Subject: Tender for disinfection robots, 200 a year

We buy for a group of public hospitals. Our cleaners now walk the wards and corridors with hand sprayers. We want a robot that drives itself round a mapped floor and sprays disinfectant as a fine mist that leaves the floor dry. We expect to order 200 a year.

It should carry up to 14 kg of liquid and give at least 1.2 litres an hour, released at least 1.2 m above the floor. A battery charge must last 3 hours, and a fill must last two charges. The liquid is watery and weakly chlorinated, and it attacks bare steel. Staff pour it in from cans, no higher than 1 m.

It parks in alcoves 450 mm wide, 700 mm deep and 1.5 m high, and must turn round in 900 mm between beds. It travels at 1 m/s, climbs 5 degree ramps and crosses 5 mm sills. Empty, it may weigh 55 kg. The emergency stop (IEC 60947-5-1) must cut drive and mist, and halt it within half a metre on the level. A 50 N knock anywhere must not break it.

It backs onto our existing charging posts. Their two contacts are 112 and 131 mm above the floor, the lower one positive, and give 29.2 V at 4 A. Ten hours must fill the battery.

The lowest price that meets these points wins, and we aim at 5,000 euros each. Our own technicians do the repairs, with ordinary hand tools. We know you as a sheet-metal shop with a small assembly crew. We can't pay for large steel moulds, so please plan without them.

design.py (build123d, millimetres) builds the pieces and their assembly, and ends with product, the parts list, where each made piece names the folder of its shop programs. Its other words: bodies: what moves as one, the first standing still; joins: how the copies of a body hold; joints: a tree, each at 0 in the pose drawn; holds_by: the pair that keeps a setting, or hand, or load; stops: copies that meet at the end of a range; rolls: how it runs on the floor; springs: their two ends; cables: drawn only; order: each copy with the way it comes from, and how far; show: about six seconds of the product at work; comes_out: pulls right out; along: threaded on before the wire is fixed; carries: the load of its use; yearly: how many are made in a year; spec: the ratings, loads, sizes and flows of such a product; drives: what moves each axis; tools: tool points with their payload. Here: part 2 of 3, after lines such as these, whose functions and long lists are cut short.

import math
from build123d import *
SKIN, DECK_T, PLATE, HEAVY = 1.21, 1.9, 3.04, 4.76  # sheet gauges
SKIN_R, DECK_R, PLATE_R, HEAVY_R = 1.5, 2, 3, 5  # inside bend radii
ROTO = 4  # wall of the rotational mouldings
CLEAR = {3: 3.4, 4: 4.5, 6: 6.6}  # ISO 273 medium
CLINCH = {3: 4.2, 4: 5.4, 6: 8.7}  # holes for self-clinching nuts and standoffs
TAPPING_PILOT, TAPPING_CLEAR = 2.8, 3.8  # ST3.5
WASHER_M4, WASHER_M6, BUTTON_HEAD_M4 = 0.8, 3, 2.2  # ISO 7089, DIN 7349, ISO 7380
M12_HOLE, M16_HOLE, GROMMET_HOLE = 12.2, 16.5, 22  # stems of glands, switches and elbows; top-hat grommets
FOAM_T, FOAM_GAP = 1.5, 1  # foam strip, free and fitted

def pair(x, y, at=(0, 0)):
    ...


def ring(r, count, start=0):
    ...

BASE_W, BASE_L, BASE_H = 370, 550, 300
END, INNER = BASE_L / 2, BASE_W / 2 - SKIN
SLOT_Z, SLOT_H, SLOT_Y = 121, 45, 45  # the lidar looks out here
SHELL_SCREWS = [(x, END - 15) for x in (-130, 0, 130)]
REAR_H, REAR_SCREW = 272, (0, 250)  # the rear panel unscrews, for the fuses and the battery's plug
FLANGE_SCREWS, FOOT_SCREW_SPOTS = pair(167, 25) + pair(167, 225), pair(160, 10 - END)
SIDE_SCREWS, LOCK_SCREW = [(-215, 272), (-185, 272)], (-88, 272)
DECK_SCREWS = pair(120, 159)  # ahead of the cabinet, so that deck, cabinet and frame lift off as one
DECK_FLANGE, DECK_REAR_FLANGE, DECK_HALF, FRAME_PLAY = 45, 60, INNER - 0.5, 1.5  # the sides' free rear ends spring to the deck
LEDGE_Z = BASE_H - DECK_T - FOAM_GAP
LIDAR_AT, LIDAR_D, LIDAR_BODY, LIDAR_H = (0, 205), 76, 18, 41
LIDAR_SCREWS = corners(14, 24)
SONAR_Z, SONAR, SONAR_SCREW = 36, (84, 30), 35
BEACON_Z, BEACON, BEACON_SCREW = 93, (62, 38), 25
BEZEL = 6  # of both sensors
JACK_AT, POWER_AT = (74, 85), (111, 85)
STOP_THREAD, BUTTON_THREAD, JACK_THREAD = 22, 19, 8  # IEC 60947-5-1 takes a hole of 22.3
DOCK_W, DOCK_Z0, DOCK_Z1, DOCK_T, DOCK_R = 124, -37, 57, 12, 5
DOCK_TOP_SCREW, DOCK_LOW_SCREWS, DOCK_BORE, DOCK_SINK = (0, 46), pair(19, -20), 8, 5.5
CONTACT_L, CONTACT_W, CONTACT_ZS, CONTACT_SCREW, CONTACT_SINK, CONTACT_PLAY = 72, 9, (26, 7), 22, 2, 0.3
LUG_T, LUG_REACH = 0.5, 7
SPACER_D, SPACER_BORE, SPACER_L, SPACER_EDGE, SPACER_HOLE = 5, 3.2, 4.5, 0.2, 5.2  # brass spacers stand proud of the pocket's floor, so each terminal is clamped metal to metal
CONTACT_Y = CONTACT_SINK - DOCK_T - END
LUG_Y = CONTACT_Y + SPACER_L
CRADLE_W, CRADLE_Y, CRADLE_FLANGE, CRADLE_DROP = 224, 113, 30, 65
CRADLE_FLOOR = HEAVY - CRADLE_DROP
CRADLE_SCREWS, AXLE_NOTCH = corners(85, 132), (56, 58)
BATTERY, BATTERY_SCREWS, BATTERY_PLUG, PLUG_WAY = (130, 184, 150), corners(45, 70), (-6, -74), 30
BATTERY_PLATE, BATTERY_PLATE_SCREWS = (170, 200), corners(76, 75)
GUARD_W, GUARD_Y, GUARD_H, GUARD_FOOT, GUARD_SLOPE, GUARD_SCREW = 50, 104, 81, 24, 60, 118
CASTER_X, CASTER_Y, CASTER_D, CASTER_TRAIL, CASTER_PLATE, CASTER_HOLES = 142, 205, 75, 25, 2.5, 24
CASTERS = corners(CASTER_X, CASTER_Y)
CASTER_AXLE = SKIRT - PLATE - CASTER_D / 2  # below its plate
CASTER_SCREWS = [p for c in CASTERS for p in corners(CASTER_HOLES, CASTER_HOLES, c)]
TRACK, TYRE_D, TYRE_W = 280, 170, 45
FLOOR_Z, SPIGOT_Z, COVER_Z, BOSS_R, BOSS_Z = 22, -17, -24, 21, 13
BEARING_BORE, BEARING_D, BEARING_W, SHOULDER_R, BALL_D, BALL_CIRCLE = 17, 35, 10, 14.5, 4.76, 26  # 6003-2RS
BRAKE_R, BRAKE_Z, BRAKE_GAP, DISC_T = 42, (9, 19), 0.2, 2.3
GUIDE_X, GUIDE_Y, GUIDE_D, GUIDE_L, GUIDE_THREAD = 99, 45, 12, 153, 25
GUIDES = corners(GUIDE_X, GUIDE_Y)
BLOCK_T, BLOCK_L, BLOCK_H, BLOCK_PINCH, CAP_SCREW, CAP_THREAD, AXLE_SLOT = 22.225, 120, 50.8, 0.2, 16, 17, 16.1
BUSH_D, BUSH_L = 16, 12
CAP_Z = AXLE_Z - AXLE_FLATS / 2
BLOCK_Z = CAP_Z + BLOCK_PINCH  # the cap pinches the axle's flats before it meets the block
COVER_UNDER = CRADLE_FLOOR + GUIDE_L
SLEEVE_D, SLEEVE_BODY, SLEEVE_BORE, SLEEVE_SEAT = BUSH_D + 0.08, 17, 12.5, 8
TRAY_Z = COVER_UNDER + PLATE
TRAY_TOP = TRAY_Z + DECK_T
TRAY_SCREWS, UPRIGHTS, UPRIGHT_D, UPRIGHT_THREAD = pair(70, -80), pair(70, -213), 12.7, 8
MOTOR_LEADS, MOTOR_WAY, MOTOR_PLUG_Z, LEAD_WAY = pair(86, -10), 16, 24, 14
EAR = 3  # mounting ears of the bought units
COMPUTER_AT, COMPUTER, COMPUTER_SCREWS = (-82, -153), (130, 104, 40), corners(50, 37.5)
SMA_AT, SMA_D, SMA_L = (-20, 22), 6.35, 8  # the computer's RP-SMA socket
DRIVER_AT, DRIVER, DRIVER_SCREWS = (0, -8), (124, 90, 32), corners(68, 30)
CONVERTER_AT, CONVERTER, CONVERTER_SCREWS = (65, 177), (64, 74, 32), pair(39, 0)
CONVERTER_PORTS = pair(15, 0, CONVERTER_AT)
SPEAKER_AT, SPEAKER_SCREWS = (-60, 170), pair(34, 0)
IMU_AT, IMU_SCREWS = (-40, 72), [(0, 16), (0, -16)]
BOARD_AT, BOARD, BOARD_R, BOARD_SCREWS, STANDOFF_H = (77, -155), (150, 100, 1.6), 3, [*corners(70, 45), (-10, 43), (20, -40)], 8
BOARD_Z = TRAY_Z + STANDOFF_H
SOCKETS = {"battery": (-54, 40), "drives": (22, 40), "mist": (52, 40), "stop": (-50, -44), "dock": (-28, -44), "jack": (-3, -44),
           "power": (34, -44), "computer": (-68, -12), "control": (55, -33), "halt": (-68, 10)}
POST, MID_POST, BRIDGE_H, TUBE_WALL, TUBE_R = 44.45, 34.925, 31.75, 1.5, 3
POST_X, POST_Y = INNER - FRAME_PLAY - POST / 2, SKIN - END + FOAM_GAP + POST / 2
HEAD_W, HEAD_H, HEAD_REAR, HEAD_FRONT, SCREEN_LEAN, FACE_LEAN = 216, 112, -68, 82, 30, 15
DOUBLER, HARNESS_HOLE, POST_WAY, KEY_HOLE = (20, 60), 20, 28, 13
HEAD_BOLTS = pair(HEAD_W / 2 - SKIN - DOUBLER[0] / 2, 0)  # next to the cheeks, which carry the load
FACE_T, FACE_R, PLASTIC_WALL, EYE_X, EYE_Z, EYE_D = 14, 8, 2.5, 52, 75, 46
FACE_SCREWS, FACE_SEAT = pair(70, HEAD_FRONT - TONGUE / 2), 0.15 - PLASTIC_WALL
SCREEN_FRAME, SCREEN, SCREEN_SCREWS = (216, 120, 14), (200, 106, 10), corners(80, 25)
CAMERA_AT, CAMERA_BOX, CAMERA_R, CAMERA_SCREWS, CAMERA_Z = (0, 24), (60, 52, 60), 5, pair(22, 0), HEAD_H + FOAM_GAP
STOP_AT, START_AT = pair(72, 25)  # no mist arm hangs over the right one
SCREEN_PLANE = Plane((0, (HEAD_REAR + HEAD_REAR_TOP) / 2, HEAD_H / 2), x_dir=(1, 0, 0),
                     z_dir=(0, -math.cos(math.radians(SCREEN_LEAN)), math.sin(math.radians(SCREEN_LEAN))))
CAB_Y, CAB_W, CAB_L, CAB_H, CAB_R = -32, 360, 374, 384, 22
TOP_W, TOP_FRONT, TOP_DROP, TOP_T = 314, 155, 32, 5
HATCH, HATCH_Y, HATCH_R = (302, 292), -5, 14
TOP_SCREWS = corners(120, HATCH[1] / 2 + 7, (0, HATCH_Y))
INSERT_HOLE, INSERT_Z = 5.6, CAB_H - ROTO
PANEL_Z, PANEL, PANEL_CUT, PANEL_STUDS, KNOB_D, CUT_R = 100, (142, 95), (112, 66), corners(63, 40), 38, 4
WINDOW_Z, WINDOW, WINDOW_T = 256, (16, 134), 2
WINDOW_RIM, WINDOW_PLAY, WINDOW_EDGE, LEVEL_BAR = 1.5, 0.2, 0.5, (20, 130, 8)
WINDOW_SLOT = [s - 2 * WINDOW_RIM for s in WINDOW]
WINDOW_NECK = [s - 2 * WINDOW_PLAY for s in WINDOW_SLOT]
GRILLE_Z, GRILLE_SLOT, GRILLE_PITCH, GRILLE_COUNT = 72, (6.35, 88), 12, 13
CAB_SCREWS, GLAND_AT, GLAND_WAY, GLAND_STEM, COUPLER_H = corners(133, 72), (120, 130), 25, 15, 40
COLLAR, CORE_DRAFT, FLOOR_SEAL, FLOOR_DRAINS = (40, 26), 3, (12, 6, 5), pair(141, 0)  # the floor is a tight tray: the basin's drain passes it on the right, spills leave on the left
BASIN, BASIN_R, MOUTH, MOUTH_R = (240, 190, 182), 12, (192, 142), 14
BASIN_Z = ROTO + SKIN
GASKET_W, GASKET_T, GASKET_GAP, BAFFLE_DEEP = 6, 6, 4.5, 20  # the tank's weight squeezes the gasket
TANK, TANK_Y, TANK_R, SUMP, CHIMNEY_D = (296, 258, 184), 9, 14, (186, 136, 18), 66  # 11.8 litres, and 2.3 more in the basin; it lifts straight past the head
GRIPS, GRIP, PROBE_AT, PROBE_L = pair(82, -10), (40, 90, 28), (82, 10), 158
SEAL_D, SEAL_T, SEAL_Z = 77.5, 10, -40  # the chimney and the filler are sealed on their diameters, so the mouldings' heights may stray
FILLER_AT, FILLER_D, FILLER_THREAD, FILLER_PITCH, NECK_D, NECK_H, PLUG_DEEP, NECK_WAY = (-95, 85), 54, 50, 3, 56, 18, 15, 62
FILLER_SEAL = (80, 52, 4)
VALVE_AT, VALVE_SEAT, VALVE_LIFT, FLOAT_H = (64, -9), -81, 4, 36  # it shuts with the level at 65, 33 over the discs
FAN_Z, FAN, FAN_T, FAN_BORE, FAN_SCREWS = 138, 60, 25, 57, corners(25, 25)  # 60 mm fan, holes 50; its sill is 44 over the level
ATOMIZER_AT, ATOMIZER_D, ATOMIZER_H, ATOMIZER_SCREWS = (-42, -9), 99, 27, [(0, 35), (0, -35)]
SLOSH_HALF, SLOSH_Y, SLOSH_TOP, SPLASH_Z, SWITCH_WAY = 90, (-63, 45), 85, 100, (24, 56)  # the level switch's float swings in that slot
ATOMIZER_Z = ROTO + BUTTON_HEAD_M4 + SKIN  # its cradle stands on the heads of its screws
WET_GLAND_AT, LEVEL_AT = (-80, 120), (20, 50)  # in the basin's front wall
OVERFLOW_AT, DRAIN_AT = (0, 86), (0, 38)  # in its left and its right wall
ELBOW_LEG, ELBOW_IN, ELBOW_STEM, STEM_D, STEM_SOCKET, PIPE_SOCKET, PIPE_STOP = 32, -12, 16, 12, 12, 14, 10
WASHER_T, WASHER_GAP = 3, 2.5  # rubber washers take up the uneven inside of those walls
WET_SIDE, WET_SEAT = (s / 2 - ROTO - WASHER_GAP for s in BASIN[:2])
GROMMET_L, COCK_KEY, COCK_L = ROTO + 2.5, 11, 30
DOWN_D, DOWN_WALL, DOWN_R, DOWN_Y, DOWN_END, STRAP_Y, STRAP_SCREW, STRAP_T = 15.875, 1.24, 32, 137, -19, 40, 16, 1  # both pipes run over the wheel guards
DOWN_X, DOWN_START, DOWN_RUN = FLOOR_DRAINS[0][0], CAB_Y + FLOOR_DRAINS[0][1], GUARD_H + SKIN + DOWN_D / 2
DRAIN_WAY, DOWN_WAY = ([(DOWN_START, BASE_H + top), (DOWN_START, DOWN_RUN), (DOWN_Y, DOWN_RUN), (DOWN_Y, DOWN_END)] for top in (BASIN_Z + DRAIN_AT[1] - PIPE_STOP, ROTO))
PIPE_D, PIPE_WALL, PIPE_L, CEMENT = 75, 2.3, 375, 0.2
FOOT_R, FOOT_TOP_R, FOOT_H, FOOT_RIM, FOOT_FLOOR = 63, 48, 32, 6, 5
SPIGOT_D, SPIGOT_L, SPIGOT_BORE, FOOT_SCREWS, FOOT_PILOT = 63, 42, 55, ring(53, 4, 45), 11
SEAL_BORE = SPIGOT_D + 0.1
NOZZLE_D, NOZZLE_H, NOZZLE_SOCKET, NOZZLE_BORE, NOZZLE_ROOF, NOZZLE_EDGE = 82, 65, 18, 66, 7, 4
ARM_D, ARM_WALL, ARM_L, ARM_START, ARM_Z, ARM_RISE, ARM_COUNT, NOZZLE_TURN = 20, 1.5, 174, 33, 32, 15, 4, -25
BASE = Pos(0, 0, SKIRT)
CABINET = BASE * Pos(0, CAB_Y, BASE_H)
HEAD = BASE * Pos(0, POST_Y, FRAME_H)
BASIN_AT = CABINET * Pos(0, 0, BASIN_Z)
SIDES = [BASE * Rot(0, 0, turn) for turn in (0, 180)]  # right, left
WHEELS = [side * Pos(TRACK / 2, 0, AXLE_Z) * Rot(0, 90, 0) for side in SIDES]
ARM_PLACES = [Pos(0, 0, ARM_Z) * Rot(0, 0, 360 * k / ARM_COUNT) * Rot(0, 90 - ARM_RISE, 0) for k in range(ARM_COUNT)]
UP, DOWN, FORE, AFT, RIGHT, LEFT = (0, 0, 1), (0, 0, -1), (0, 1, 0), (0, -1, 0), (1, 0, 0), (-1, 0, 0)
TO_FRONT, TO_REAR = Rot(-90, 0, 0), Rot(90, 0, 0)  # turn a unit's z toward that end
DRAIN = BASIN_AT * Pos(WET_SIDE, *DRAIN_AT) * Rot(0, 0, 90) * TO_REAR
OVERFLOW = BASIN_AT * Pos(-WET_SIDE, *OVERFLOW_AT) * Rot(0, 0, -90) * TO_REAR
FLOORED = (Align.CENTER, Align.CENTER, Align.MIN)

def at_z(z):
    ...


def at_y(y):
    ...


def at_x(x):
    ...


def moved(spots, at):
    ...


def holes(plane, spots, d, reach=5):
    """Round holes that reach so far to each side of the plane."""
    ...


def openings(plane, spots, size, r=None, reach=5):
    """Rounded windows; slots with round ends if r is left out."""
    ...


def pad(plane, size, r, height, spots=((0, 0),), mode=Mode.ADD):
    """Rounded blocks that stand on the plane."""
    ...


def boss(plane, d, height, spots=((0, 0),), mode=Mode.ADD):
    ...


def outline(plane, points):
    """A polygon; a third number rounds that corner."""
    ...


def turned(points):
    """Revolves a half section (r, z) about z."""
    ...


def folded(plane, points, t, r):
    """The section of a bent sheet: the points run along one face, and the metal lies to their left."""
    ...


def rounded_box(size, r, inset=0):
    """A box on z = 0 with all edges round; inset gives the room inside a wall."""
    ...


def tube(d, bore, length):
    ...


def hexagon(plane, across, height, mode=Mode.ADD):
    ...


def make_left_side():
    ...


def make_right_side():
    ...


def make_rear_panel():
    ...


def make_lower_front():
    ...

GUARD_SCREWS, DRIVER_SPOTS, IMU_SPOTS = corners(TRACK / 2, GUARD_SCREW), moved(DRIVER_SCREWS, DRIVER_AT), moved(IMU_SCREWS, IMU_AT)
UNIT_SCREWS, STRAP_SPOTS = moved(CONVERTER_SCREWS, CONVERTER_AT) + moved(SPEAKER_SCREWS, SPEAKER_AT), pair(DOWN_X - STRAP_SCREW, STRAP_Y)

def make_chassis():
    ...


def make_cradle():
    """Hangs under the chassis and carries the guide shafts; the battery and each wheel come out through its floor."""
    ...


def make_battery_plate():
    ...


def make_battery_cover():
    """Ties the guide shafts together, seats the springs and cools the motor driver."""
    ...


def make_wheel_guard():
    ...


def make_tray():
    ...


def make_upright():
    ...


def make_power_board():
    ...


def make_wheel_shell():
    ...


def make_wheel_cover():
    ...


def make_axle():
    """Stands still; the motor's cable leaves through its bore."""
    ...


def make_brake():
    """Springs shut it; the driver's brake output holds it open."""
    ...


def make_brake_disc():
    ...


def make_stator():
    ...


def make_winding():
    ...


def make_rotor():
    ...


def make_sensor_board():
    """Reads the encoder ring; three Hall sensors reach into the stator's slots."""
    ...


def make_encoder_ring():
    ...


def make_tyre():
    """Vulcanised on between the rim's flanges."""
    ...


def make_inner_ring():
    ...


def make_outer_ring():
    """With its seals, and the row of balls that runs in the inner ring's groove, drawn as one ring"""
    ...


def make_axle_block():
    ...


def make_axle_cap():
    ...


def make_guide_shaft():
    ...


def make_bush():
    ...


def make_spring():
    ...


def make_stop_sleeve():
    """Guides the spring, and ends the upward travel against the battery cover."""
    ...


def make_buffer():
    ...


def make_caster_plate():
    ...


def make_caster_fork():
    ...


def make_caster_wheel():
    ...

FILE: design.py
def make_camera_housing():
    w, l, h = CAMERA_BOX
    with BuildPart() as part:
        pad(Plane.XY, CAMERA_BOX, CAMERA_R, h)
        fillet(part.edges().group_by(Axis.Z)[-1], 2)
        pad(Plane.XY, (w - 2 * PLASTIC_WALL, l - 2 * PLASTIC_WALL), 2.5, h - 4, mode=Mode.SUBTRACT)
        pad(Plane.XY, (12, 9), 2, 15, pair(w / 2 - 7, 0))
        holes(Plane.XY, CAMERA_SCREWS, TAPPING_PILOT, 13)
        openings(at_z(h), [(0, 0)], (46.6, 38.6), 3, 1.5)
        holes(at_z(h), [(0, 0)], 31)
    return part.part


def make_camera_gasket():
    with BuildPart() as part:
        pad(Plane.XY, CAMERA_BOX, CAMERA_R, FOAM_T)
        holes(Plane.XY, [(0, 0)], HARNESS_HOLE)
        holes(Plane.XY, CAMERA_SCREWS, TAPPING_CLEAR)
    return part.part


def make_camera():
    """Looks at the ceiling's landmarks."""
    with BuildPart() as part:
        pad(Plane.XY, (46, 38), 3, -1.5)
        boss(Plane.XY, 30, -26)
        boss(Plane.XY, 16, 1)
    return part.part


# ================================================================ cabinet
def cabinet_body(inset=0):
    """A collar in the floor stands round the deck's coupler."""
    r, high, draft = COLLAR[0] / 2 + inset, COLLAR[1] + inset, math.tan(math.radians(CORE_DRAFT))
    with BuildPart() as core:
        turned([(0, inset - 1), (r + 20, inset - 1), (r + 20, inset), (r - inset * draft, inset, 6 - inset), (r - high * draft, high, max(3 + inset, 1)), (0, high)])
    with BuildPart() as body:
        add(rounded_box((CAB_W, CAB_L, CAB_H), CAB_R, inset))
        with Locations(GLAND_AT):
            add(core.part, mode=Mode.SUBTRACT)
    return body.part


GRILLE = [((k - (GRILLE_COUNT - 1) / 2) * GRILLE_PITCH, GRILLE_Z) for k in range(GRILLE_COUNT)]


def make_cabinet():
    front = at_y(CAB_L / 2)
    with BuildPart() as part:
        add(cabinet_body())
        add(cabinet_body(ROTO), mode=Mode.SUBTRACT)
        openings(at_z(CAB_H), [(0, HATCH_Y)], HATCH, HATCH_R)
        holes(at_z(CAB_H), TOP_SCREWS, INSERT_HOLE)
        openings(front, [(0, PANEL_Z)], PANEL_CUT, CUT_R)
        holes(front, moved(PANEL_STUDS, (0, PANEL_Z)), CLEAR[4])
        openings(front, [(0, WINDOW_Z)], WINDOW_SLOT)
        openings(at_y(-CAB_L / 2), GRILLE, GRILLE_SLOT)
        holes(Plane.XY, CAB_SCREWS, FLOOR_SEAL[0])
        holes(Plane.XY, FLOOR_DRAINS, GROMMET_HOLE)
        holes(at_z(COLLAR[1]), [GLAND_AT], GLAND_WAY)
    return part.part


def make_cabinet_top():
    rear = -CAB_L / 2
    with BuildPart() as part:
        extrude(folded(Plane.YZ, [(rear, -TOP_DROP), (rear, 0), (TOP_FRONT, 0)], TOP_T, CAB_R), TOP_W / 2, both=True)
        fillet(part.edges().filter_by(Axis.Z).group_by(Axis.Y)[-1], 10)
        holes(Plane.XY, [(0, 0)], SPIGOT_D + 0.6, TOP_T)
        holes(Plane.XY, FOOT_SCREWS, TAPPING_CLEAR, TOP_T)
        holes(Plane.XY, TOP_SCREWS, CLEAR[4] + 0.5, TOP_T)
        holes(Plane.XY, [FILLER_AT], NECK_WAY, TOP_T)
    return part.part


def make_level_window():
    """Goes into the cabinet's slot from outside; the level bar, whose lamps shine through it, is bonded to its neck, and the wall is caught between the two."""
    with BuildPart() as part:
        for z, (wide, long), height in ((0, WINDOW_NECK, ROTO), (ROTO, WINDOW, WINDOW_T)):
            with BuildSketch(at_z(z)):
                SlotOverall(long, wide, rotation=90)
            extrude(amount=height)
        rims = part.edges().group_by(Axis.Z)
        chamfer(rims[0] + rims[-1], WINDOW_EDGE)
    return part.part


def make_level_bar():
    with BuildPart() as part:
        pad(Plane.XY, LEVEL_BAR, 2, -LEVEL_BAR[2])
    return part.part


def make_control_panel():
    with BuildPart() as part:
        pad(Plane.XY, PANEL, 3, 3)
        pad(Plane.XY, (PANEL_CUT[0] - 2, PANEL_CUT[1] - 2), CUT_R, -27)
        boss(Plane.XY, 4, -10, PANEL_STUDS)
        boss(Plane.XY, 6, 11)
    return part.part


def make_knob():
    with BuildPart() as part:
        turned([(3.03, 3.3), (KNOB_D / 2, 3.3), (KNOB_D / 2 - 1, 15, 2), (0, 15), (0, 11), (3.03, 11)])
    return part.part


def make_basin_seat():
    """Its four lips hold the basin; its ears clamp the cabinet's floor to the deck."""
    x, y, lip = BASIN[0] / 2 + 1.2 + SKIN, BASIN[1] / 2 + 1.2 + SKIN, 22
    with BuildPart() as part:
        extrude(folded(Plane.YZ, [(-y, lip), (-y, 0), (y, 0), (y, lip)], SKIN, SKIN_R), 100, both=True)
        extrude(folded(Plane.XZ, [(-x, lip), (-x, 0), (x, 0), (x, lip)], SKIN, SKIN_R), 47, both=True)
        pad(Plane.XY, (290, 40), 5, SKIN, [(0, CAB_SCREWS[0][1]), (0, -CAB_SCREWS[0][1])])
        holes(Plane.XY, CAB_SCREWS, CLEAR[6])
    return part.part


FAN_SPOTS = moved(FAN_SCREWS, (0, FAN_Z))


def basin_body(inset=0):
    return rounded_box(BASIN, BASIN_R, inset)


def make_basin():
    """The mist room; its floor has no hole."""
    with BuildPart() as part:
        add(basin_body())
        add(basin_body(ROTO), mode=Mode.SUBTRACT)
        openings(at_z(BASIN[2]), [(0, 0)], MOUTH, MOUTH_R)
        holes(at_y(-BASIN[1] / 2), [(0, FAN_Z)], FAN_BORE)
        holes(at_y(-BASIN[1] / 2), FAN_SPOTS, CLEAR[4])
        holes(at_x(BASIN[0] / 2), [DRAIN_AT], M16_HOLE)
        holes(at_x(-BASIN[0] / 2), [OVERFLOW_AT], M16_HOLE)
        holes(at_y(BASIN[1] / 2), [WET_GLAND_AT, LEVEL_AT], M12_HOLE)
    return part.part


def make_baffle():
    """Turns the fan's air down, and keeps drops off the fan."""
    top = FAN_SCREWS[0][1]
    with BuildPart() as part:
        extrude(folded(Plane.YZ, [(0, top + 7), (0, top - 10), (BAFFLE_DEEP, top - 10), (BAFFLE_DEEP, -top)], SKIN, SKIN_R), FAN / 2 + 6, both=True)
        holes(Plane.XZ, pair(top, top), CLINCH[4])
    return part.part


def make_atomizer_cradle():
    """Carries the atomizer; its two walls divide the pool against slosh, and its roof keeps the wave from the fan."""
    wall, low, (rear, front) = ROTO - BASIN[1] / 2, ATOMIZER_Z - SKIN, SLOSH_Y
    with BuildPart() as part:
        extrude(folded(Plane.YZ, [(wall, FAN_SPOTS[1][1] + 7), (wall, SPLASH_Z), (rear, SPLASH_Z), (rear, low), (front, low), (front, SLOSH_TOP)], SKIN, SKIN_R), SLOSH_HALF, both=True)
        holes(at_y(wall), FAN_SPOTS[1::2], CLINCH[4])
        openings(at_y(front), [LEVEL_AT], SWITCH_WAY)
        holes(at_z(low), moved(ATOMIZER_SCREWS, ATOMIZER_AT), CLEAR[4])
        openings(at_z(low), [VALVE_AT], (36, 80), 6)
    return part.part


def make_basin_gasket():
    """Hugs the tank's sump, and lies on the basin's rim."""
    with BuildPart() as part:
        pad(Plane.XY, (MOUTH[0] + 2 * GASKET_W, MOUTH[1] + 2 * GASKET_W), MOUTH_R + GASKET_W, GASKET_T)
        openings(Plane.XY, [(0, 0)], SUMP[:2], MOUTH_R, GASKET_T)
    return part.part


def tank_body(inset=0):
    """The sump keys the tank into the basin's mouth; the mist rises through the chimney, which tapers to the mould's parting; two pockets take the fingers."""
    r, top, low, waist, draft = CHIMNEY_D / 2 + inset, TANK[2] - inset, inset - SUMP[2], TANK[2] / 2, math.tan(math.radians(CORE_DRAFT))
    with BuildPart() as chimney:
        turned([(0, low - 1), (r + 26, low - 1), (r + 26, low), (r + (waist - low) * draft, low, 8 - inset), (r, waist),
                (r + (top - waist) * draft, top, 8 - inset), (r + 26, top), (r + 26, top + 1), (0, top + 1)])
    with BuildPart() as body:
        with Locations((0, TANK_Y)):
            add(rounded_box(TANK, TANK_R, inset))
        pad(at_z(low), (SUMP[0] - 2 * inset, SUMP[1] - 2 * inset), MOUTH_R - inset, SUMP[2])
        fillet(body.faces().sort_by(Axis.Z)[0].edges(), 8 - inset)
        fillet(body.faces().filter_by(Plane.XY).sort_by(Axis.Z)[1].inner_wires()[0].edges(), max(2 + inset, 1))
        with BuildSketch(at_z(top)):
            with Locations(*GRIPS):
                RectangleRounded(GRIP[0] + 2 * inset * (1 - draft), GRIP[1] + 2 * inset * (1 - draft), TANK_R + inset)
        extrude(amount=-GRIP[2], taper=CORE_DRAFT, mode=Mode.SUBTRACT)
        flats = body.faces().filter_by(Plane.XY).group_by(Axis.Z)
        fillet(flats[-2].edges(), max(3 + inset, 1))
        fillet([e for w in body.faces().sort_by(Axis.Z)[-1].inner_wires() for e in w.edges()], min(6 - inset, 6))
        add(chimney.part, mode=Mode.SUBTRACT)
    return body.part


def make_tank():
    with BuildPart() as part:
        add(tank_body())
        add(tank_body(ROTO), mode=Mode.SUBTRACT)
        holes(at_z(TANK[2]), [FILLER_AT], FILLER_D)
        holes(at_z(TANK[2] - GRIP[2]), [PROBE_AT], GROMMET_HOLE)
        holes(at_z(-SUMP[2]), [VALVE_AT], GROMMET_HOLE)
    return part.part


def make_chimney_seal():
    return tube(SEAL_D, SEAL_BORE, SEAL_T)


def make_filler_seal():
    return tube(*FILLER_SEAL)


def make_filler_neck():
    """Spin-welded into the tank's top."""
    bore = FILLER_THREAD / 2
    with BuildPart() as part:
        turned([(bore, -ROTO), (FILLER_D / 2, -ROTO), (FILLER_D / 2, 0), (NECK_D / 2 + 7, 0), (NECK_D / 2 + 7, 2.5), (NECK_D / 2, 2.5), (NECK_D / 2, NECK_H - 1),
                (NECK_D / 2 - 1, NECK_H), (bore, NECK_H)])
    return part.part


def make_filler_plug():
    """Screws into the neck by the bar in its hollow; the small hole lets air in."""
    r = FILLER_THREAD / 2
    with BuildPart() as part:
        turned([(0, -PLUG_DEEP), (r - 1, -PLUG_DEEP), (r, 1 - PLUG_DEEP), (r, 0), (NECK_D / 2 + 1, 0), (NECK_D / 2 + 1, 3, 1.5), (r - 3, 3), (r - 3, 2 - PLUG_DEEP), (0, 2 - PLUG_DEEP)])
        pad(at_z(3), (2 * r - 4, 7), 0, -PLUG_DEEP - 2)
        holes(Plane.XY, [(0, 0)], 2, PLUG_DEEP)
    return part.part


def make_level_probe():
    with BuildPart() as part:
        turned([(0, -16), (13, -16, 2), (13, -2), (8.2, -2), (8.2, GROMMET_L), (8.7, GROMMET_L), (7.4, GROMMET_L + 3), (4, GROMMET_L + 3), (4, PROBE_L, 2), (0, PROBE_L)])
    return part.part


def make_valve_grommet():
    """Squeezed by a fifth between a moulding's hole and a stem; it also seals the probe and both pipes."""
    r = GROMMET_HOLE / 2
    with BuildPart() as part:
        turned([(7.8, -2), (r + 4, -2), (r + 4, 0), (r + 0.3, 0), (r + 0.3, ROTO + 0.5), (r + 0.8, ROTO + 0.5), (r - 0.5, GROMMET_L), (7.8, GROMMET_L)])
    return part.part


def make_valve_body():
    """The float rises in its cage and shuts the nozzle when the basin is full."""
    roof, floor, barb = VALVE_SEAT + 6, VALVE_SEAT - VALVE_LIFT - FLOAT_H, GROMMET_L
    with BuildPart() as part:
        turned([(2, barb + 3), (7.4, barb + 3), (8.7, barb), (8.2, barb), (8.2, -2), (13, -2), (13, -6), (6, -6), (6, roof + 4), (24, roof + 4), (24, floor - 4), (10, floor - 4),
                (10, floor), (20.5, floor), (20.5, roof), (5, roof), (3.5, VALVE_SEAT), (2, VALVE_SEAT)])
        for plane in (Plane.XZ, Plane.YZ):
            for side in (-22, 22):
                openings(plane.offset(side), [(0, roof - 21)], (14, 38), 3)
    return part.part


def make_valve_float():
    top = VALVE_SEAT - VALVE_LIFT
    with BuildPart() as part:
        turned([(0, top - FLOAT_H), (20, top - FLOAT_H, 2), (20, top, 2), (0, top)])
    return part.part


def make_dip_elbow():
    """Its leg reaches under the level, so no mist leaves by it: to the floor for the drain, 11 deep for the overflow."""
    with BuildPart() as part:
        turned([(0, ELBOW_IN - 8), (8, ELBOW_IN - 8, 2), (8, ELBOW_STEM), (0, ELBOW_STEM)])
        hexagon(Plane.XY, 22, -4)
        boss(Plane.XZ, 14, ELBOW_LEG, [(0, ELBOW_IN)])
        boss(Plane.XZ, 10, ELBOW_LEG, [(0, ELBOW_IN)], Mode.SUBTRACT)
        boss(at_z(ELBOW_IN - 6), 11, ELBOW_STEM - ELBOW_IN, mode=Mode.SUBTRACT)
        boss(at_z(ELBOW_STEM), STEM_D, -STEM_SOCKET, mode=Mode.SUBTRACT)
    return part.part


def make_drain_elbow():
    """Its stem is pushed into the dip elbow, which grips it all round; its socket slides over the drain pipe on an O-ring as the basin goes in."""
    start, axis, mouth = ELBOW_STEM - STEM_SOCKET, DOWN_X - WET_SIDE, -PIPE_STOP - PIPE_SOCKET
    with BuildPart() as part:
        boss(at_z(start), STEM_D, axis - start)
        boss(at_y(8), 20, 8 - mouth, [(0, axis)])
        boss(at_z(start), STEM_D - 3, axis - start, mode=Mode.SUBTRACT)
        boss(at_y(6), 13, 6 - mouth, [(0, axis)], Mode.SUBTRACT)
        boss(at_y(-PIPE_STOP), DOWN_D, PIPE_SOCKET, [(0, axis)], Mode.SUBTRACT)
    return part.part


def make_cock_body():
    """Under the skirt; it empties basin and tank over a gully or a tray."""
    socket, mouth = (DOWN_D + CEMENT) / 2, -PIPE_SOCKET
    with BuildPart() as part:
        turned([(socket, mouth), (10.5, mouth), (10.5, 1), (9, 2.5), (9, 2 * COCK_KEY - 2), (5.5, 2 * COCK_KEY), (5.5, COCK_L), (4, COCK_L), (4, 0), (socket, 0)])
        boss(at_x(-10), 16, 20, [(0, COCK_KEY)])
        holes(at_z(COCK_KEY), [(0, 0)], 8, 10)
        holes(Plane.YZ, [(0, COCK_KEY)], 12.1, 10)
    return part.part


def make_cock_key():
    """Drawn shut."""
    with BuildPart() as part:
        turned([(0, -12), (7.5, -12), (7.5, -10.05), (6, -10.05), (6, 10.05), (7.5, 10.05), (7.5, 12), (0, 12)])
        pad(at_z(12), (24, 5), 2, 10)
        holes(Plane.YZ, [(0, 0)], 8, 8)
    return part.part


def bent_pipe(way):
    with BuildPart() as part:
        with BuildLine(Plane.YZ):
            FilletPolyline(*way, radius=DOWN_R)
        with BuildSketch(at_z(way[0][1])):
            with Locations((0, way[0][0])):
                Circle(DOWN_D / 2)
                Circle(DOWN_D / 2 - DOWN_WALL, mode=Mode.SUBTRACT)
        sweep()
    return part.part


def make_drain_pipe():
    """From the basin to the cock."""
    return bent_pipe(DRAIN_WAY)


def make_down_pipe():
    """Leads what spills in the cabinet past the electrics to the floor."""
    return bent_pipe(DOWN_WAY)


def make_pipe_strap():
    r, t, end = DOWN_D / 2, STRAP_T, STRAP_SCREW + 7
    with BuildPart() as part:
        extrude(outline(Plane.XZ, [(-r, r - 2), (-r, 2 * r, r - 0.1), (r, 2 * r, r - 0.1), (r, 0, 1 + t), (end, 0), (end, t), (r + t, t, 1),
                                   (r + t, 2 * r + t, r + t - 0.1), (-r - t, 2 * r + t, r + t - 0.1), (-r - t, r - 2)]), 6, both=True)
        holes(Plane.XY, [(STRAP_SCREW, 0)], CLEAR[4])
    return part.part


def make_atomizer():
    with BuildPart() as part:
        turned([(0, 0), (ATOMIZER_D / 2, 0), (ATOMIZER_D / 2, ATOMIZER_H, 3), (6, ATOMIZER_H), (4, ATOMIZER_H + 14), (0, ATOMIZER_H + 14)])
        boss(at_z(ATOMIZER_H), 27, 1.5, ring(30, 6))
        holes(at_z(ATOMIZER_H), ring(30, 6), 20, 3)
        holes(Plane.XY, ATOMIZER_SCREWS, 4, 8)
    return part.part


def make_level_switch():
    with BuildPart() as part:
        turned([(0, -48), (8, -48, 2), (8, -12), (5, -12), (5, 0), (6, 0), (6, 14), (0, 14)])
        hexagon(Plane.XY, 19, -5)
    return part.part


def make_fan_frame():
    with BuildPart() as part:
        pad(Plane.XY, (FAN, FAN), 4, FAN_T)
        holes(Plane.XY, [(0, 0)], FAN - 4, FAN_T)
        holes(Plane.XY, FAN_SCREWS, CLEAR[4], FAN_T)
        pad(Plane.XY, (FAN - 1, 4), 0, 3)
        pad(Plane.XY, (4, FAN - 1), 0, 3)
        boss(Plane.XY, 26, 3)
        boss(Plane.XY, 8, 18)
    return part.part


def make_fan_rotor():
    with BuildPart() as blade:
        with Locations(Pos(18.5, 0, 13.5) * Rot(40, 0, 0)):
            Box(15, 14, 1.2)
    with BuildPart() as part:
        turned([(4.05, 3.3), (13, 3.3), (13, 23, 2), (0, 23), (0, 18), (4.05, 18)])
        with PolarLocations(0, 7):
            add(blade.part)
    return part.part


# ================================================================ mist pipe
SOCKET_R = (PIPE_D + CEMENT) / 2
FOOT_OUTSIDE = [(FOOT_TOP_R - 3, FOOT_H), (FOOT_TOP_R, FOOT_H - 2), (FOOT_R, FOOT_RIM), (FOOT_R, 0)]
FOOT_SPIGOT = [(SPIGOT_D / 2 - 1, -SPIGOT_L), (SPIGOT_D / 2, 2 - SPIGOT_L), (SPIGOT_D / 2, 0)]
FOOT_INSIDE = [(SOCKET_R + 1, FOOT_H), (SOCKET_R, FOOT_H - 1), (SOCKET_R, FOOT_FLOOR), (SPIGOT_BORE / 2, FOOT_FLOOR), (SPIGOT_BORE / 2, -SPIGOT_L)]
NOZZLE_INSIDE = [(SOCKET_R + 1, 0), (SOCKET_R, 1), (SOCKET_R, NOZZLE_SOCKET), (NOZZLE_BORE / 2, NOZZLE_SOCKET), (NOZZLE_BORE / 2, NOZZLE_H - NOZZLE_ROOF)]


def make_pipe_foot():
    with BuildPart() as part:
        turned([*FOOT_OUTSIDE, *FOOT_SPIGOT[::-1], *FOOT_INSIDE[::-1]])
        holes(Plane.XY, FOOT_SCREWS, TAPPING_PILOT, FOOT_PILOT)
    return part.part


def make_mist_pipe():
    return tube(PIPE_D, PIPE_D - 2 * PIPE_WALL, PIPE_L)


def make_nozzle_hub():
    with BuildPart() as part:
        turned([(0, NOZZLE_H), (NOZZLE_D / 2, NOZZLE_H, NOZZLE_EDGE), (NOZZLE_D / 2, 0), *NOZZLE_INSIDE, (0, NOZZLE_H - NOZZLE_ROOF)])
        for place in ARM_PLACES:
            boss(Plane(place).offset(ARM_D), ARM_D + CEMENT, NOZZLE_D / 2, mode=Mode.SUBTRACT)
    return part.part


def make_nozzle_arm():
    """An open duct; its rise drains condensate back to the basin."""
    return tube(ARM_D, ARM_D - 2 * ARM_WALL, ARM_L)


# ================================================================ bought electrics
def make_battery():
    """Its fixed lead rises through the cover and plugs into the power board, in reach from the rear."""
    with BuildPart() as part:
        pad(Plane.XY, BATTERY, 6, BATTERY[2])
        pad(at_z(BATTERY[2]), (18, 10), 2, 3, [BATTERY_PLUG])
        holes(Plane.XY, BATTERY_SCREWS, 6, 11)
    return part.part


def make_computer():
    w, l, h = COMPUTER
    with BuildPart() as part:
        pad(Plane.XY, COMPUTER, 4, h)
        pad(at_z(h), (4, l), 0, -6, [(x, 0) for x in range(-56, 33, 8)], Mode.SUBTRACT)
        pad(at_y(l / 2), (8, 6), 1, -2, [(x, 8) for x in (-53, -43, -33, -23, -13, 42)])
        pad(at_y(-l / 2), (12, 8), 1, 2, [(27, 22), (52, 22)])
        boss(at_y(-l / 2), SMA_D, SMA_L, [SMA_AT])
        pad(at_z(h), (10, 8), 1, 2, [(52, -14), (52, -30)])
        holes(Plane.XY, COMPUTER_SCREWS, 4, 8)
    return part.part


def eared_unit(size, screws):
    """A finned module on a base plate with ears."""
    w, l, h = size
    with BuildPart() as part:
        pad(Plane.XY, (2 * screws[0][0] + 12, l), 3, EAR)
        pad(Plane.XY, size, 2, h)
        pad(at_z(h), (w, 3), 0, -5, [(0, side * y) for side in (1, -1) for y in range(14, int(l / 2) - 3, 7)], Mode.SUBTRACT)
        holes(Plane.XY, screws, CLEAR[4])
    return part.part


def make_motor_driver():
    with BuildPart() as part:
        add(eared_unit(DRIVER, DRIVER_SCREWS))
        for side in (1, -1):
            pad(at_x(side * DRIVER[0] / 2), (24, 10), 1, 2 * side, [(MOTOR_LEADS[0][1] - DRIVER_AT[1], MOTOR_PLUG_Z)])
        pad(at_y(-DRIVER[1] / 2), (16, 10), 1, 2, [(-40, 10), (40, 16)])
    return part.part


def make_converter():
    with BuildPart() as part:
        add(eared_unit(CONVERTER, CONVERTER_SCREWS))
        pad(at_z(CONVERTER[2]), (14, 10), 1, 2, pair(CONVERTER_PORTS[0][0] - CONVERTER_AT[0], 0))
    return part.part


def make_imu():
    with BuildPart() as part:
        pad(Plane.XY, (24, 40), 3, EAR)
        pad(Plane.XY, (24, 24), 2, 12)
        holes(Plane.XY, IMU_SCREWS, CLEAR[3])
    return part.part


def make_speaker():
    with BuildPart() as part:
        pad(Plane.XY, (80, 16), 5, EAR)
        turned([(0, 0), (28, 0), (28, 5), (16, 14), (16, 25), (0, 25)])
        Cone(24, 8, 8, align=FLOORED, mode=Mode.SUBTRACT)
        holes(Plane.XY, SPEAKER_SCREWS, CLEAR[4])
    return part.part


def make_lidar_base():
    with BuildPart() as part:
        turned([(0, 0), (LIDAR_D / 2, 0), (LIDAR_D / 2, LIDAR_BODY, 1), (10, LIDAR_BODY), (10, LIDAR_BODY + 10), (0, LIDAR_BODY + 10)])
        holes(Plane.XY, LIDAR_SCREWS, 3, 6)
    return part.part


def make_lidar_head():
    with BuildPart() as part:
        turned([(10.05, LIDAR_BODY + 0.5), (LIDAR_D / 2 - 2, LIDAR_BODY + 0.5), (LIDAR_D / 2 - 2, LIDAR_H, 4), (0, LIDAR_H), (0, LIDAR_BODY + 10), (10.05, LIDAR_BODY + 10)])
        holes(at_y(LIDAR_D / 2), pair(13, LIDAR_BODY + 11), 10, 10)
    return part.part


def make_sonar():
    with BuildPart() as part:
        pad(Plane.XY, SONAR, 4, BEZEL)
        pad(Plane.XY, (55, 19), 2, -8)
        holes(at_z(BEZEL), pair(17, 0), 18, 1.5)
        holes(Plane.XY, pair(SONAR_SCREW, 0), 3, BEZEL - 0.6)
    return part.part


def make_dock_sensor():
    with BuildPart() as part:
        pad(Plane.XY, BEACON, 3, BEZEL)
        pad(Plane.XY, (35, 21), 2, -8)
        openings(at_z(BEZEL), [(0, 0)], (40, 26), 2, 0.6)
        holes(Plane.XY, pair(BEACON_SCREW, 0), 3, BEZEL - 0.6)
    return part.part


def make_stop_button():
    r = STOP_THREAD / 2
    with BuildPart() as part:
        turned([(0, -44), (r - 1, -44), (r - 1, -14), (r, -14), (r, 0), (21, 0), (21, 1.5), (14, 1.5), (14, 8), (9, 8), (9, 11), (16, 11), (16, 20, 6), (0, 20)])
    return part.part


def make_push_button():
    r = BUTTON_THREAD / 2
    with BuildPart() as part:
        turned([(0, -26), (r - 2, -26), (r - 2, -14), (r, -14), (r, 0), (r + 2, 0), (r + 2, 4, 1.5), (r - 2, 4), (r - 2, 7, 1), (0, 7)])
    return part.part


def make_jack():
    with BuildPart() as part:
        turned([(0, -13), (3.25, -13), (3.25, -8), (4, -8), (4, 0), (5, 0), (5, 2), (2.85, 2), (2.85, -7), (1, -7), (1, 0), (0, 0)])
    return part.part


def gland(d, across, height, bore=0):
    with BuildPart() as part:
        turned([(0, -GLAND_STEM), (d / 2, -GLAND_STEM), (d / 2, 5.5), (across / 2 + 0.8, 5.5), (across / 2 + 0.8, height - 5), (d / 2 - 0.4, height), (0, height)])
        hexagon(Plane.XY, across, 3.5)
        if bore:
            holes(Plane.XY, [(0, 0)], bore, height)
    return part.part


def make_contact_spacer():
    with BuildPart() as part:
        boss(Plane.XY, SPACER_D, SPACER_L)
        chamfer(part.edges().filter_by(GeomType.CIRCLE), SPACER_EDGE)
        boss(Plane.XY, SPACER_BORE, SPACER_L, mode=Mode.SUBTRACT)
    return part.part


def make_lug():
    """A ring terminal whose barrel stands up."""
    with BuildPart() as part:
        boss(Plane.XY, 7, LUG_T)
        pad(Plane.XY, (3.4, LUG_REACH), 0, LUG_T, [(0, LUG_REACH / 2)])
        boss(Plane.XY, 3.6, 5, [(0, LUG_REACH)])
        holes(Plane.XY, [(0, 0)], 3.2)
    return part.part


# ================================================================ standard fasteners
def screw(d, length, head, key):
    """A shank to -z under a head given as a half section; key: the socket, across flats."""
    top = head[-1][1]
    with BuildPart() as part:
        turned([(0, -length), (0.4 * d, -length), (d / 2, 0.1 * d - length), *head, (0, top)])
        hexagon(at_z(top), key, -0.35 * d, Mode.SUBTRACT)
    return part.part


def button_screw(d, length):
    across, high, key = {3: (5.7, 1.65, 2), 4: (7.6, 2.2, 2.5), 6: (10.5, 3.3, 4)}[d]
    return screw(d, length, [(d / 2, 0), (across / 2, 0), (across / 2, 0.15 * high), (0.42 * across, 0.55 * high), (0.24 * across, high)], key)


def cap_screw(d, length):
    across, key = {4: (7, 3), 6: (10, 5)}[d]
    return screw(d, length, [(d / 2, 0), (across / 2, 0), (across / 2, 0.9 * d), (0.45 * across, d)], key)


def tapping_screw(length):
    with BuildPart() as part:
        turned([(0, -length), (0.35, -length), (1.75, 2.8 - length), (1.75, 0), (3.3, 0), (3.3, 1.6), (2.25, 2.9), (0, 2.9)])
        for size in ((3.6, 0.8), (0.8, 3.6)):
            pad(at_z(2.9), size, 0, -1.6, mode=Mode.SUBTRACT)
    return part.part


def nut(d, across, height):
    with BuildPart() as part:
        hexagon(Plane.XY, across, height)
        holes(Plane.XY, [(0, 0)], d, height)
    return part.part


def clinch_nut(d):
    across, high = {3: (6.3, 1.5), 4: (7.9, 2), 6: (11, 4)}[d]
    with BuildPart() as part:
        turned([(d / 2, -0.9), (CLINCH[d] / 2, -0.9), (CLINCH[d] / 2, 0), (across / 2, 0), (across / 2, high), (d / 2, high)])
    return part.part


def bushing(d, cable):
    """Closes round a cable, keeps it off the edge of a hole and takes its pull."""
    r, bore = d / 2, cable / 2 + 0.1
    with BuildPart() as part:
        turned([(bore, -7), (r - 0.5, -7), (r + 0.03, -5), (r + 0.03, 0), (r + 1.4, 0), (r + 1.4, 1.5), (bore, 1.5, 1)])  # its barbs are drawn as a tight barrel
    return part.part


def make_insert():
    with BuildPart() as part:
        turned([(2, -3.8), (INSERT_HOLE / 2 - 0.3, -3.8), (INSERT_HOLE / 2 + 0.04, -3), (INSERT_HOLE / 2 + 0.04, 0), (4.5, 0), (4.5, 1.5), (2, 1.5)])  # its knurl is drawn smooth
    return part.part


def seats(datum, plane, spots, way):
    """A place for a fastener at each spot of the plane, its head or body toward way."""
    return [datum * Location(Plane(plane.from_local_coords(p), z_dir=way)) for p in spots]


SIDE_X = BASE_W / 2
CONTACT_SPOTS = [p for z in CONTACT_ZS for p in pair(CONTACT_SCREW, z)]

# For each size of fastener: its uses, and their places. Every machine screw and nut goes on with medium threadlocker,
# but for the screws through ABS (cabinet top, face and screen), which have a dry nylon patch.
FIXINGS = {
    "Screw M6x10": {
        "right side": seats(BASE, at_x(SIDE_X), [*SIDE_SCREWS, LOCK_SCREW], RIGHT),
        "left side": seats(BASE, at_x(-SIDE_X), SIDE_SCREWS, LEFT)},
    "Screw M6x12": {
        "head": seats(HEAD, at_z(-TUBE_WALL), HEAD_BOLTS, DOWN),
        "casters": seats(BASE, at_z(-PLATE - CASTER_PLATE), CASTER_SCREWS, DOWN),
        "battery": seats(BASE, at_z(-CRADLE_DROP - PLATE), BATTERY_SCREWS, DOWN)},
    "Screw M6x16": {
        "cradle": seats(BASE, at_z(-PLATE - HEAVY), CRADLE_SCREWS, DOWN),
        "battery plate": seats(BASE, at_z(-CRADLE_DROP - PLATE), BATTERY_PLATE_SCREWS, DOWN)},

    "Screw M6x25": {"guide feet": seats(BASE, at_z(-CRADLE_DROP - WASHER_M6), GUIDES, DOWN), "guide tops": seats(BASE, at_z(TRAY_Z + WASHER_M6), GUIDES, UP)},
    "Washer M6": {"foot washers": seats(BASE, at_z(-CRADLE_DROP), GUIDES, DOWN), "top washers": seats(BASE, at_z(TRAY_Z), GUIDES, UP)},
    "Floor seal": {"floor seals": seats(CABINET, at_z((ROTO - FLOOR_SEAL[2]) / 2), CAB_SCREWS, UP)},
    "Stainless screw M6x12": {"cabinet": seats(CABINET, at_z(BASIN_Z), CAB_SCREWS, UP)},
    "Cap screw M6x20": {f"axle cap {k}": seats(side, at_z(CAP_Z - HEAVY), [(GUIDE_X, CAP_SCREW), (GUIDE_X, -CAP_SCREW)], DOWN) for k, side in enumerate(SIDES, 1)},
    "Cap screw M4x12": {"dock block": seats(BASE, at_y(DOCK_SINK - DOCK_T - END), [DOCK_TOP_SCREW, *DOCK_LOW_SCREWS], AFT)},
    "Screw M4x8": {
        "shell": seats(BASE, at_z(-PLATE), SHELL_SCREWS + FOOT_SCREW_SPOTS, DOWN),
        "rear panel": seats(BASE, at_y(-END), [REAR_SCREW], AFT),
        "straps": seats(BASE, at_z(GUARD_H + SKIN + STRAP_T), STRAP_SPOTS, UP),
        "guards": seats(BASE, at_z(SKIN), GUARD_SCREWS, UP),
        "computer": seats(BASE, at_z(TRAY_Z), moved(COMPUTER_SCREWS, COMPUTER_AT), DOWN),
        "tray": seats(BASE, at_z(TRAY_TOP), TRAY_SCREWS + UPRIGHTS, UP),
        "deck": seats(BASE, at_z(BASE_H), DECK_SCREWS, UP),
        "face": seats(HEAD, at_z(FACE_SEAT), FACE_SCREWS, DOWN)},
    "Panel screw M4x8": {"rear flanges": seats(BASE, at_y(-END), FLANGE_SCREWS, AFT)},
    "Screw M4x10": {
        "units": seats(BASE, at_z(EAR), UNIT_SCREWS, UP),
        "driver": seats(BASE, at_z(TRAY_Z + EAR), DRIVER_SPOTS, UP),
        "uprights": seats(BASE, at_z(-PLATE), UPRIGHTS, DOWN)},
    "Screw M4x12": {"cabinet top": seats(CABINET, at_z(CAB_H + TOP_T), TOP_SCREWS, UP)},
    "Screw M4x35": {"fan": seats(BASIN_AT, at_y(-BASIN[1] / 2 - FAN_T), FAN_SPOTS, AFT)},
    "Stainless screw M4x8": {"atomizer": seats(BASIN_AT, at_z(ATOMIZER_Z - SKIN), moved(ATOMIZER_SCREWS, ATOMIZER_AT), DOWN)},
    "Screw M3x6": {
        "board": seats(BASE, at_z(BOARD_Z + BOARD[2]), moved(BOARD_SCREWS, BOARD_AT), UP),
        "lidar": seats(BASE, at_z(SLOT_Z - SKIN), moved(LIDAR_SCREWS, LIDAR_AT), DOWN),
        "sonar": seats(BASE, at_y(END - SKIN), pair(SONAR_SCREW, SONAR_Z), AFT),
        "dock sensor": seats(BASE, at_y(SKIN - END), pair(BEACON_SCREW, BEACON_Z), FORE)},
    "Screw M3x8": {"contacts": seats(BASE, at_y(LUG_Y + LUG_T), CONTACT_SPOTS, FORE), "imu": seats(BASE, at_z(TRAY_Z + EAR), IMU_SPOTS, UP)},
    "Washer M3": {"contact washers": seats(BASE, at_y(LUG_Y), CONTACT_SPOTS[1:3], FORE)},
    "Contact spacer": {"contact spacers": seats(BASE, at_y(CONTACT_Y), CONTACT_SPOTS, FORE)},
    "Screw M3x10": {"screen": seats(HEAD, SCREEN_PLANE.offset(-SKIN), SCREEN_SCREWS, -SCREEN_PLANE.z_dir)},
    "Tapping screw": {
        "camera": seats(HEAD, at_z(HEAD_H - SKIN), moved(CAMERA_SCREWS, CAMERA_AT), DOWN),
        "pipe foot": seats(CABINET, at_z(CAB_H), FOOT_SCREWS, DOWN)},
    "Insert M4": {"top inserts": seats(CABINET, at_z(INSERT_Z), TOP_SCREWS, DOWN)},
    "Washer M4": {"panel washers": seats(CABINET, at_y(CAB_L / 2 - ROTO), moved(PANEL_STUDS, (0, PANEL_Z)), AFT)},
    "Nut M4": {"panel nuts": seats(CABINET, at_y(CAB_L / 2 - ROTO - WASHER_M4), moved(PANEL_STUDS, (0, PANEL_Z)), AFT)},
    "Stainless clinch nut M4": {
        "upper fan nuts": seats(BASIN_AT, at_y(ROTO + SKIN - BASIN[1] / 2), FAN_SPOTS[::2], FORE),
        "lower fan nuts": seats(BASIN_AT, at_y(ROTO + SKIN - BASIN[1] / 2), FAN_SPOTS[1::2], FORE)},
    "Clinch nut M6": {
        "chassis nuts": seats(BASE, Plane.XY, CASTER_SCREWS + CRADLE_SCREWS, UP),
        "cradle nuts": seats(BASE, at_z(CRADLE_FLOOR), BATTERY_PLATE_SCREWS, UP),
        "deck nuts": seats(CABINET, at_z(-DECK_T), CAB_SCREWS, DOWN),
        "right deck nuts": seats(BASE, at_x(DECK_HALF - DECK_T), [*SIDE_SCREWS, LOCK_SCREW], LEFT),
        "left deck nuts": seats(BASE, at_x(DECK_T - DECK_HALF), SIDE_SCREWS, RIGHT),
        **{f"head nut {k}": seats(HEAD, at_z(SKIN + PLATE), [bolt], UP) for k, bolt in enumerate(HEAD_BOLTS, 1)}},
    "Clinch nut M3": {"imu nuts": seats(BASE, at_z(COVER_UNDER), IMU_SPOTS, DOWN)},
    "Clinch nut M4": {
        "unit nuts": seats(BASE, at_z(-PLATE), GUARD_SCREWS + UNIT_SCREWS, DOWN),
        "lip nuts": seats(BASE, at_y(PLATE - END), DOCK_LOW_SCREWS, FORE),
        "cover nuts": seats(BASE, at_z(COVER_UNDER), TRAY_SCREWS + DRIVER_SPOTS, DOWN),
        "front nuts": seats(BASE, at_z(SKIN), SHELL_SCREWS, UP),
        **{f"{side} foot nut": seats(BASE, at_z(SKIN), [FOOT_SCREW_SPOTS[k]], UP) for k, side in enumerate(("right", "left"))},
        **{f"{side} flange nuts": seats(BASE, at_y(2 * SKIN - END), FLANGE_SCREWS[k::2], FORE) for k, side in enumerate(("right", "left"))},
        "rear deck nut": seats(BASE, at_y(POST_Y - POST / 2 + DECK_T), [REAR_SCREW], FORE),
        **{f"strap nut {k}": seats(BASE, at_z(GUARD_H), [strap], DOWN) for k, strap in enumerate(STRAP_SPOTS, 1)},
        "dock nut": seats(BASE, at_y(SKIN - END), [DOCK_TOP_SCREW], FORE),
        "nose nuts": seats(BASE, at_z(LEDGE_Z - SKIN), DECK_SCREWS, DOWN),
        "face nuts": seats(HEAD, at_z(SKIN), FACE_SCREWS, UP)},
    "Standoff": {"standoffs": seats(BASE, at_z(TRAY_Z), moved(BOARD_SCREWS, BOARD_AT), UP)},
    "Bushing 14": {"camera bushing": seats(HEAD, at_z(HEAD_H), [CAMERA_AT], UP)},
    "Bushing 16": {"cover bushings": seats(BASE, at_z(TRAY_Z), MOTOR_LEADS, UP)},
    "Bushing 20": {"deck bushing": seats(BASE, at_z(BASE_H - DECK_T), [(0, POST_Y)], DOWN), "bridge bushing": seats(HEAD, Plane.XY, [(0, 0)], UP)},
    "Stop button nut": {"stop nut": seats(HEAD, at_z(HEAD_H - SKIN), [STOP_AT], DOWN)},
    "Button nut": {"power nut": seats(BASE, at_y(SKIN - END), [POWER_AT], FORE), "start nut": seats(HEAD, at_z(HEAD_H - SKIN), [START_AT], DOWN)},
    "Jack nut": {"jack nut": seats(BASE, at_y(SKIN - END), [JACK_AT], FORE)},
    "Sealing washer": {"gland washer": seats(BASIN_AT, at_y(WET_SEAT), [WET_GLAND_AT], FORE), "switch washer": seats(BASIN_AT, at_y(WET_SEAT), [LEVEL_AT], FORE)},
    "Elbow washer": {"drain washer": [DRAIN], "overflow washer": [OVERFLOW]},
    "Lock nut M16": {
        "coupler nut": seats(CABINET, at_z(-DECK_T), [GLAND_AT], DOWN),
        "drain nut": [DRAIN * Pos(0, 0, WASHER_GAP + ROTO)],
        "overflow nut": [OVERFLOW * Pos(0, 0, WASHER_GAP + ROTO)]},
    "Lock nut M12": {"basin gland nut": seats(BASIN_AT, at_y(WET_SEAT), [WET_GLAND_AT], AFT), "switch nut": seats(BASIN_AT, at_y(BASIN[1] / 2), [LEVEL_AT], FORE)},
}


def places(size):
    return [place for use in FIXINGS[size].values() for place in use]


# ================================================================ words for the product's lists
def made(folder, material, finish):
    return {"folder": folder, "material": material, "finish": finish}


def bought(name, finish, grams, *threads, material=None):
    return {"bought": name, "finish": finish, "grams": grams, **({"threads": [t for some in threads for t in some]} if threads else {}), **({"material": material} if material else {})}


def thread(d, z0, z1, spots=((0, 0),), male=False, pitch=None):
    return [{"male": male, "d": d, "pitch": pitch or {3: 0.5, 4: 0.7, 6: 1}[d], "from": [x, y, z0], "to": [x, y, z1]} for x, y in spots]


def numbered(piece, *numbers):
    return [f"{piece}-{n}" for n in numbers]


def fixings(use):
    """Names and places of the fasteners of that use."""
    size = next(size for size, uses in FIXINGS.items() if use in uses)
    owners = [(name, place) for name, some in FIXINGS[size].items() for place in some]
    return [(f"{size}-{n}", place) for n, (name, place) in enumerate(owners, 1) if name == use]


def named(*uses):
    return [name for use in uses for name, _ in fixings(use)]


def put(copies, way=UP, travel=40):
    return {"put": [copies] if isinstance(copies, str) else copies, "from": [round(v, 6) for v in way], "travel": travel}


def fix(use, travel=15, *then):
    """Puts in the fasteners of that use along their axis; then: further moves that lead out of a hollow."""
    way = Plane(fixings(use)[0][1]).z_dir
    return {"put": named(use), "path": [list(way * travel), *then]} if then else put(named(use), way, travel)


def group(name, *steps):
    return {"group": name, "steps": list(steps)}


def spot(datum, *point):
    return [round(v, 3) for v in (datum * Pos(*point)).position]


def lead(datum, d, *points, first="base", rest="base", finish="black rubber", bend=3):
    """A cable along these corners, each rounded at so many diameters; its first point lies on one body, the rest on the other."""
    points = [Vector(spot(datum, *p)) for p in points]
    ways = [(b - a).normalized() for a, b in zip(points, points[1:])]
    through = [(points[0], ways[0])]
    for p, a, b in zip(points[1:], ways, ways[1:]):
        back = bend * d * math.tan(math.radians(a.get_angle(b)) / 2)
        through += [(p - a * back, a), (p + b * back, b)]
    through.append((points[-1], ways[-1]))
    return {"d": d, "finish": finish, "through": [[rest if k else first, [round(v, 2) for v in p], [round(v, 4) for v in way]] for k, (p, way) in enumerate(through)]}


def socket(name, z=BOARD_Z + BOARD[2] + 1):
    return (BOARD_AT[0] + SOCKETS[name][0], BOARD_AT[1] + SOCKETS[name][1], z)


def wheel_parts(k, turning):
    """The copies of hub servo wheel k that turn, or that stand."""
    pieces = ("Wheel shell", "Wheel cover", "Rotor", "Encoder ring", "Brake disc", "Tyre") if turning else ("Axle", "Stator", "Winding", "Sensor board", "Brake")
    return [f"{piece}-{k}" for piece in pieces] + numbered("Bearing outer ring" if turning else "Bearing inner ring", 2 * k - 1, 2 * k)


def drive_steps(k):
    """Clamps wheel k in its block, and slides that onto its guide shafts."""
    return [
        group(f"block {k}", put(f"Axle block-{k}"), put(numbered("Bush", 4 * k - 3, 4 * k - 1), DOWN, 25), put(numbered("Bush", 4 * k - 2, 4 * k), UP, 35),
              put(numbered("Stop sleeve", 2 * k - 1, 2 * k), UP, 15)),
        group(f"drive {k}", put(wheel_parts(k, False) + wheel_parts(k, True)), put(f"@block {k}", UP, 100), put(f"Axle cap-{k}", DOWN, 90), fix(f"axle cap {k}", 25)),
        put(f"@drive {k}", UP, 180)]


if __name__ == "__main__":
    cheek_x = HEAD_W / 2 - SKIN / 2
    guides = [side * Pos(GUIDE_X, y, 0) for side in SIDES for y in (GUIDE_Y, -GUIDE_Y)]
    bearings = [wheel * Pos(0, 0, z) for wheel in WHEELS for z in (SPIGOT_Z - BEARING_W, BOSS_Z)]
    casters = [BASE * Pos(x, y, -PLATE) for x, y in CASTERS]
    lidar = BASE * Pos(*LIDAR_AT, SLOT_Z)
    panel = CABINET * Pos(0, CAB_L / 2, PANEL_Z) * TO_FRONT
    window = CABINET * Pos(0, CAB_L / 2 - ROTO, WINDOW_Z) * TO_FRONT
    fan = BASIN_AT * Pos(0, -BASIN[1] / 2, FAN_Z) * TO_REAR
    screen = HEAD * Location(SCREEN_PLANE)

    def on_rear(x, z):
        return BASE * Pos(x, -END, z) * TO_REAR

    def each(shape, where):
        return [place * shape for place in where]

    assembly = Compound(children=[
        BASE * make_chassis(),  # Chassis-1
        BASE * make_cradle(),  # Cradle-1
        BASE * Pos(0, 0, -CRADLE_DROP) * make_battery_plate(),  # Battery plate-1
        BASE * Pos(0, 0, -CRADLE_DROP) * make_battery(),  # Battery-1
        BASE * Pos(0, 0, COVER_UNDER) * make_battery_cover(),  # Battery cover-1
        *each(make_wheel_guard(), [side * Pos(TRACK / 2, 0, 0) for side in SIDES]),  # Wheel guard
        *each(make_caster_plate(), casters),  # Caster plate
        *each(make_caster_fork(), casters),  # Caster fork
        *each(make_caster_wheel(), [c * Pos(0, CASTER_TRAIL, -CASTER_AXLE) * Rot(0, 90, 0) for c in casters]),  # Caster wheel
        *each(make_guide_shaft(), [g * Pos(0, 0, CRADLE_FLOOR) for g in guides]),  # Guide shaft
        *each(make_buffer(), [g * Pos(0, 0, CRADLE_FLOOR) for g in guides]),  # Buffer
        *each(make_bush(), [g * Pos(0, 0, BLOCK_Z + z) for g in guides for z in (0, BLOCK_H - SLEEVE_SEAT - BUSH_L)]),  # Bush
        *each(make_stop_sleeve(), [g * Pos(0, 0, BLOCK_Z + BLOCK_H - SLEEVE_SEAT) for g in guides]),  # Stop sleeve
        *each(make_spring(), [g * Pos(0, 0, BLOCK_Z + BLOCK_H) for g in guides]),  # Spring
        *each(make_axle_block(), [side * Pos(GUIDE_X, 0, BLOCK_Z) for side in SIDES]),  # Axle block
        *each(make_axle_cap(), [side * Pos(GUIDE_X, 0, CAP_Z) for side in SIDES]),  # Axle cap
        *each(make_axle(), WHEELS),  # Axle
        *each(make_stator(), WHEELS),  # Stator
        *each(make_winding(), WHEELS),  # Winding
        *each(make_sensor_board(), WHEELS),  # Sensor board
        *each(make_inner_ring(), bearings),  # Bearing inner ring
        *each(make_outer_ring(), bearings),  # Bearing outer ring
        *each(make_brake(), WHEELS),  # Brake
        *each(make_brake_disc(), [w * Pos(0, 0, BRAKE_Z[1] + BRAKE_GAP) for w in WHEELS]),  # Brake disc
        *each(make_rotor(), WHEELS),  # Rotor
        *each(make_wheel_shell(), WHEELS),  # Wheel shell
        *each(make_wheel_cover(), WHEELS),  # Wheel cover
        *each(make_encoder_ring(), [w * Pos(0, 0, SPIGOT_Z) for w in WHEELS]),  # Encoder ring
        *each(make_tyre(), WHEELS),  # Tyre
        *each(make_upright(), [BASE * Pos(x, y, 0) for x, y in UPRIGHTS]),  # Upright
        BASE * Pos(0, 0, TRAY_Z) * make_tray(),  # Tray-1
        BASE * Pos(*COMPUTER_AT, TRAY_TOP) * make_computer(),  # Computer-1
        BASE * Pos(*BOARD_AT, BOARD_Z) * make_power_board(),  # Power board-1
        BASE * Pos(*DRIVER_AT, TRAY_Z) * make_motor_driver(),  # Motor driver-1
        BASE * Pos(*IMU_AT, TRAY_Z) * make_imu(),  # Inertial unit-1
        BASE * Pos(*CONVERTER_AT, 0) * make_converter(),  # Converter-1
        BASE * Pos(*SPEAKER_AT, 0) * make_speaker(),  # Speaker-1
        BASE * make_right_side(),  # Right side-1
        BASE * make_left_side(),  # Left side-1
        BASE * make_rear_panel(),  # Rear panel-1
        BASE * make_lower_front(),  # Lower front-1
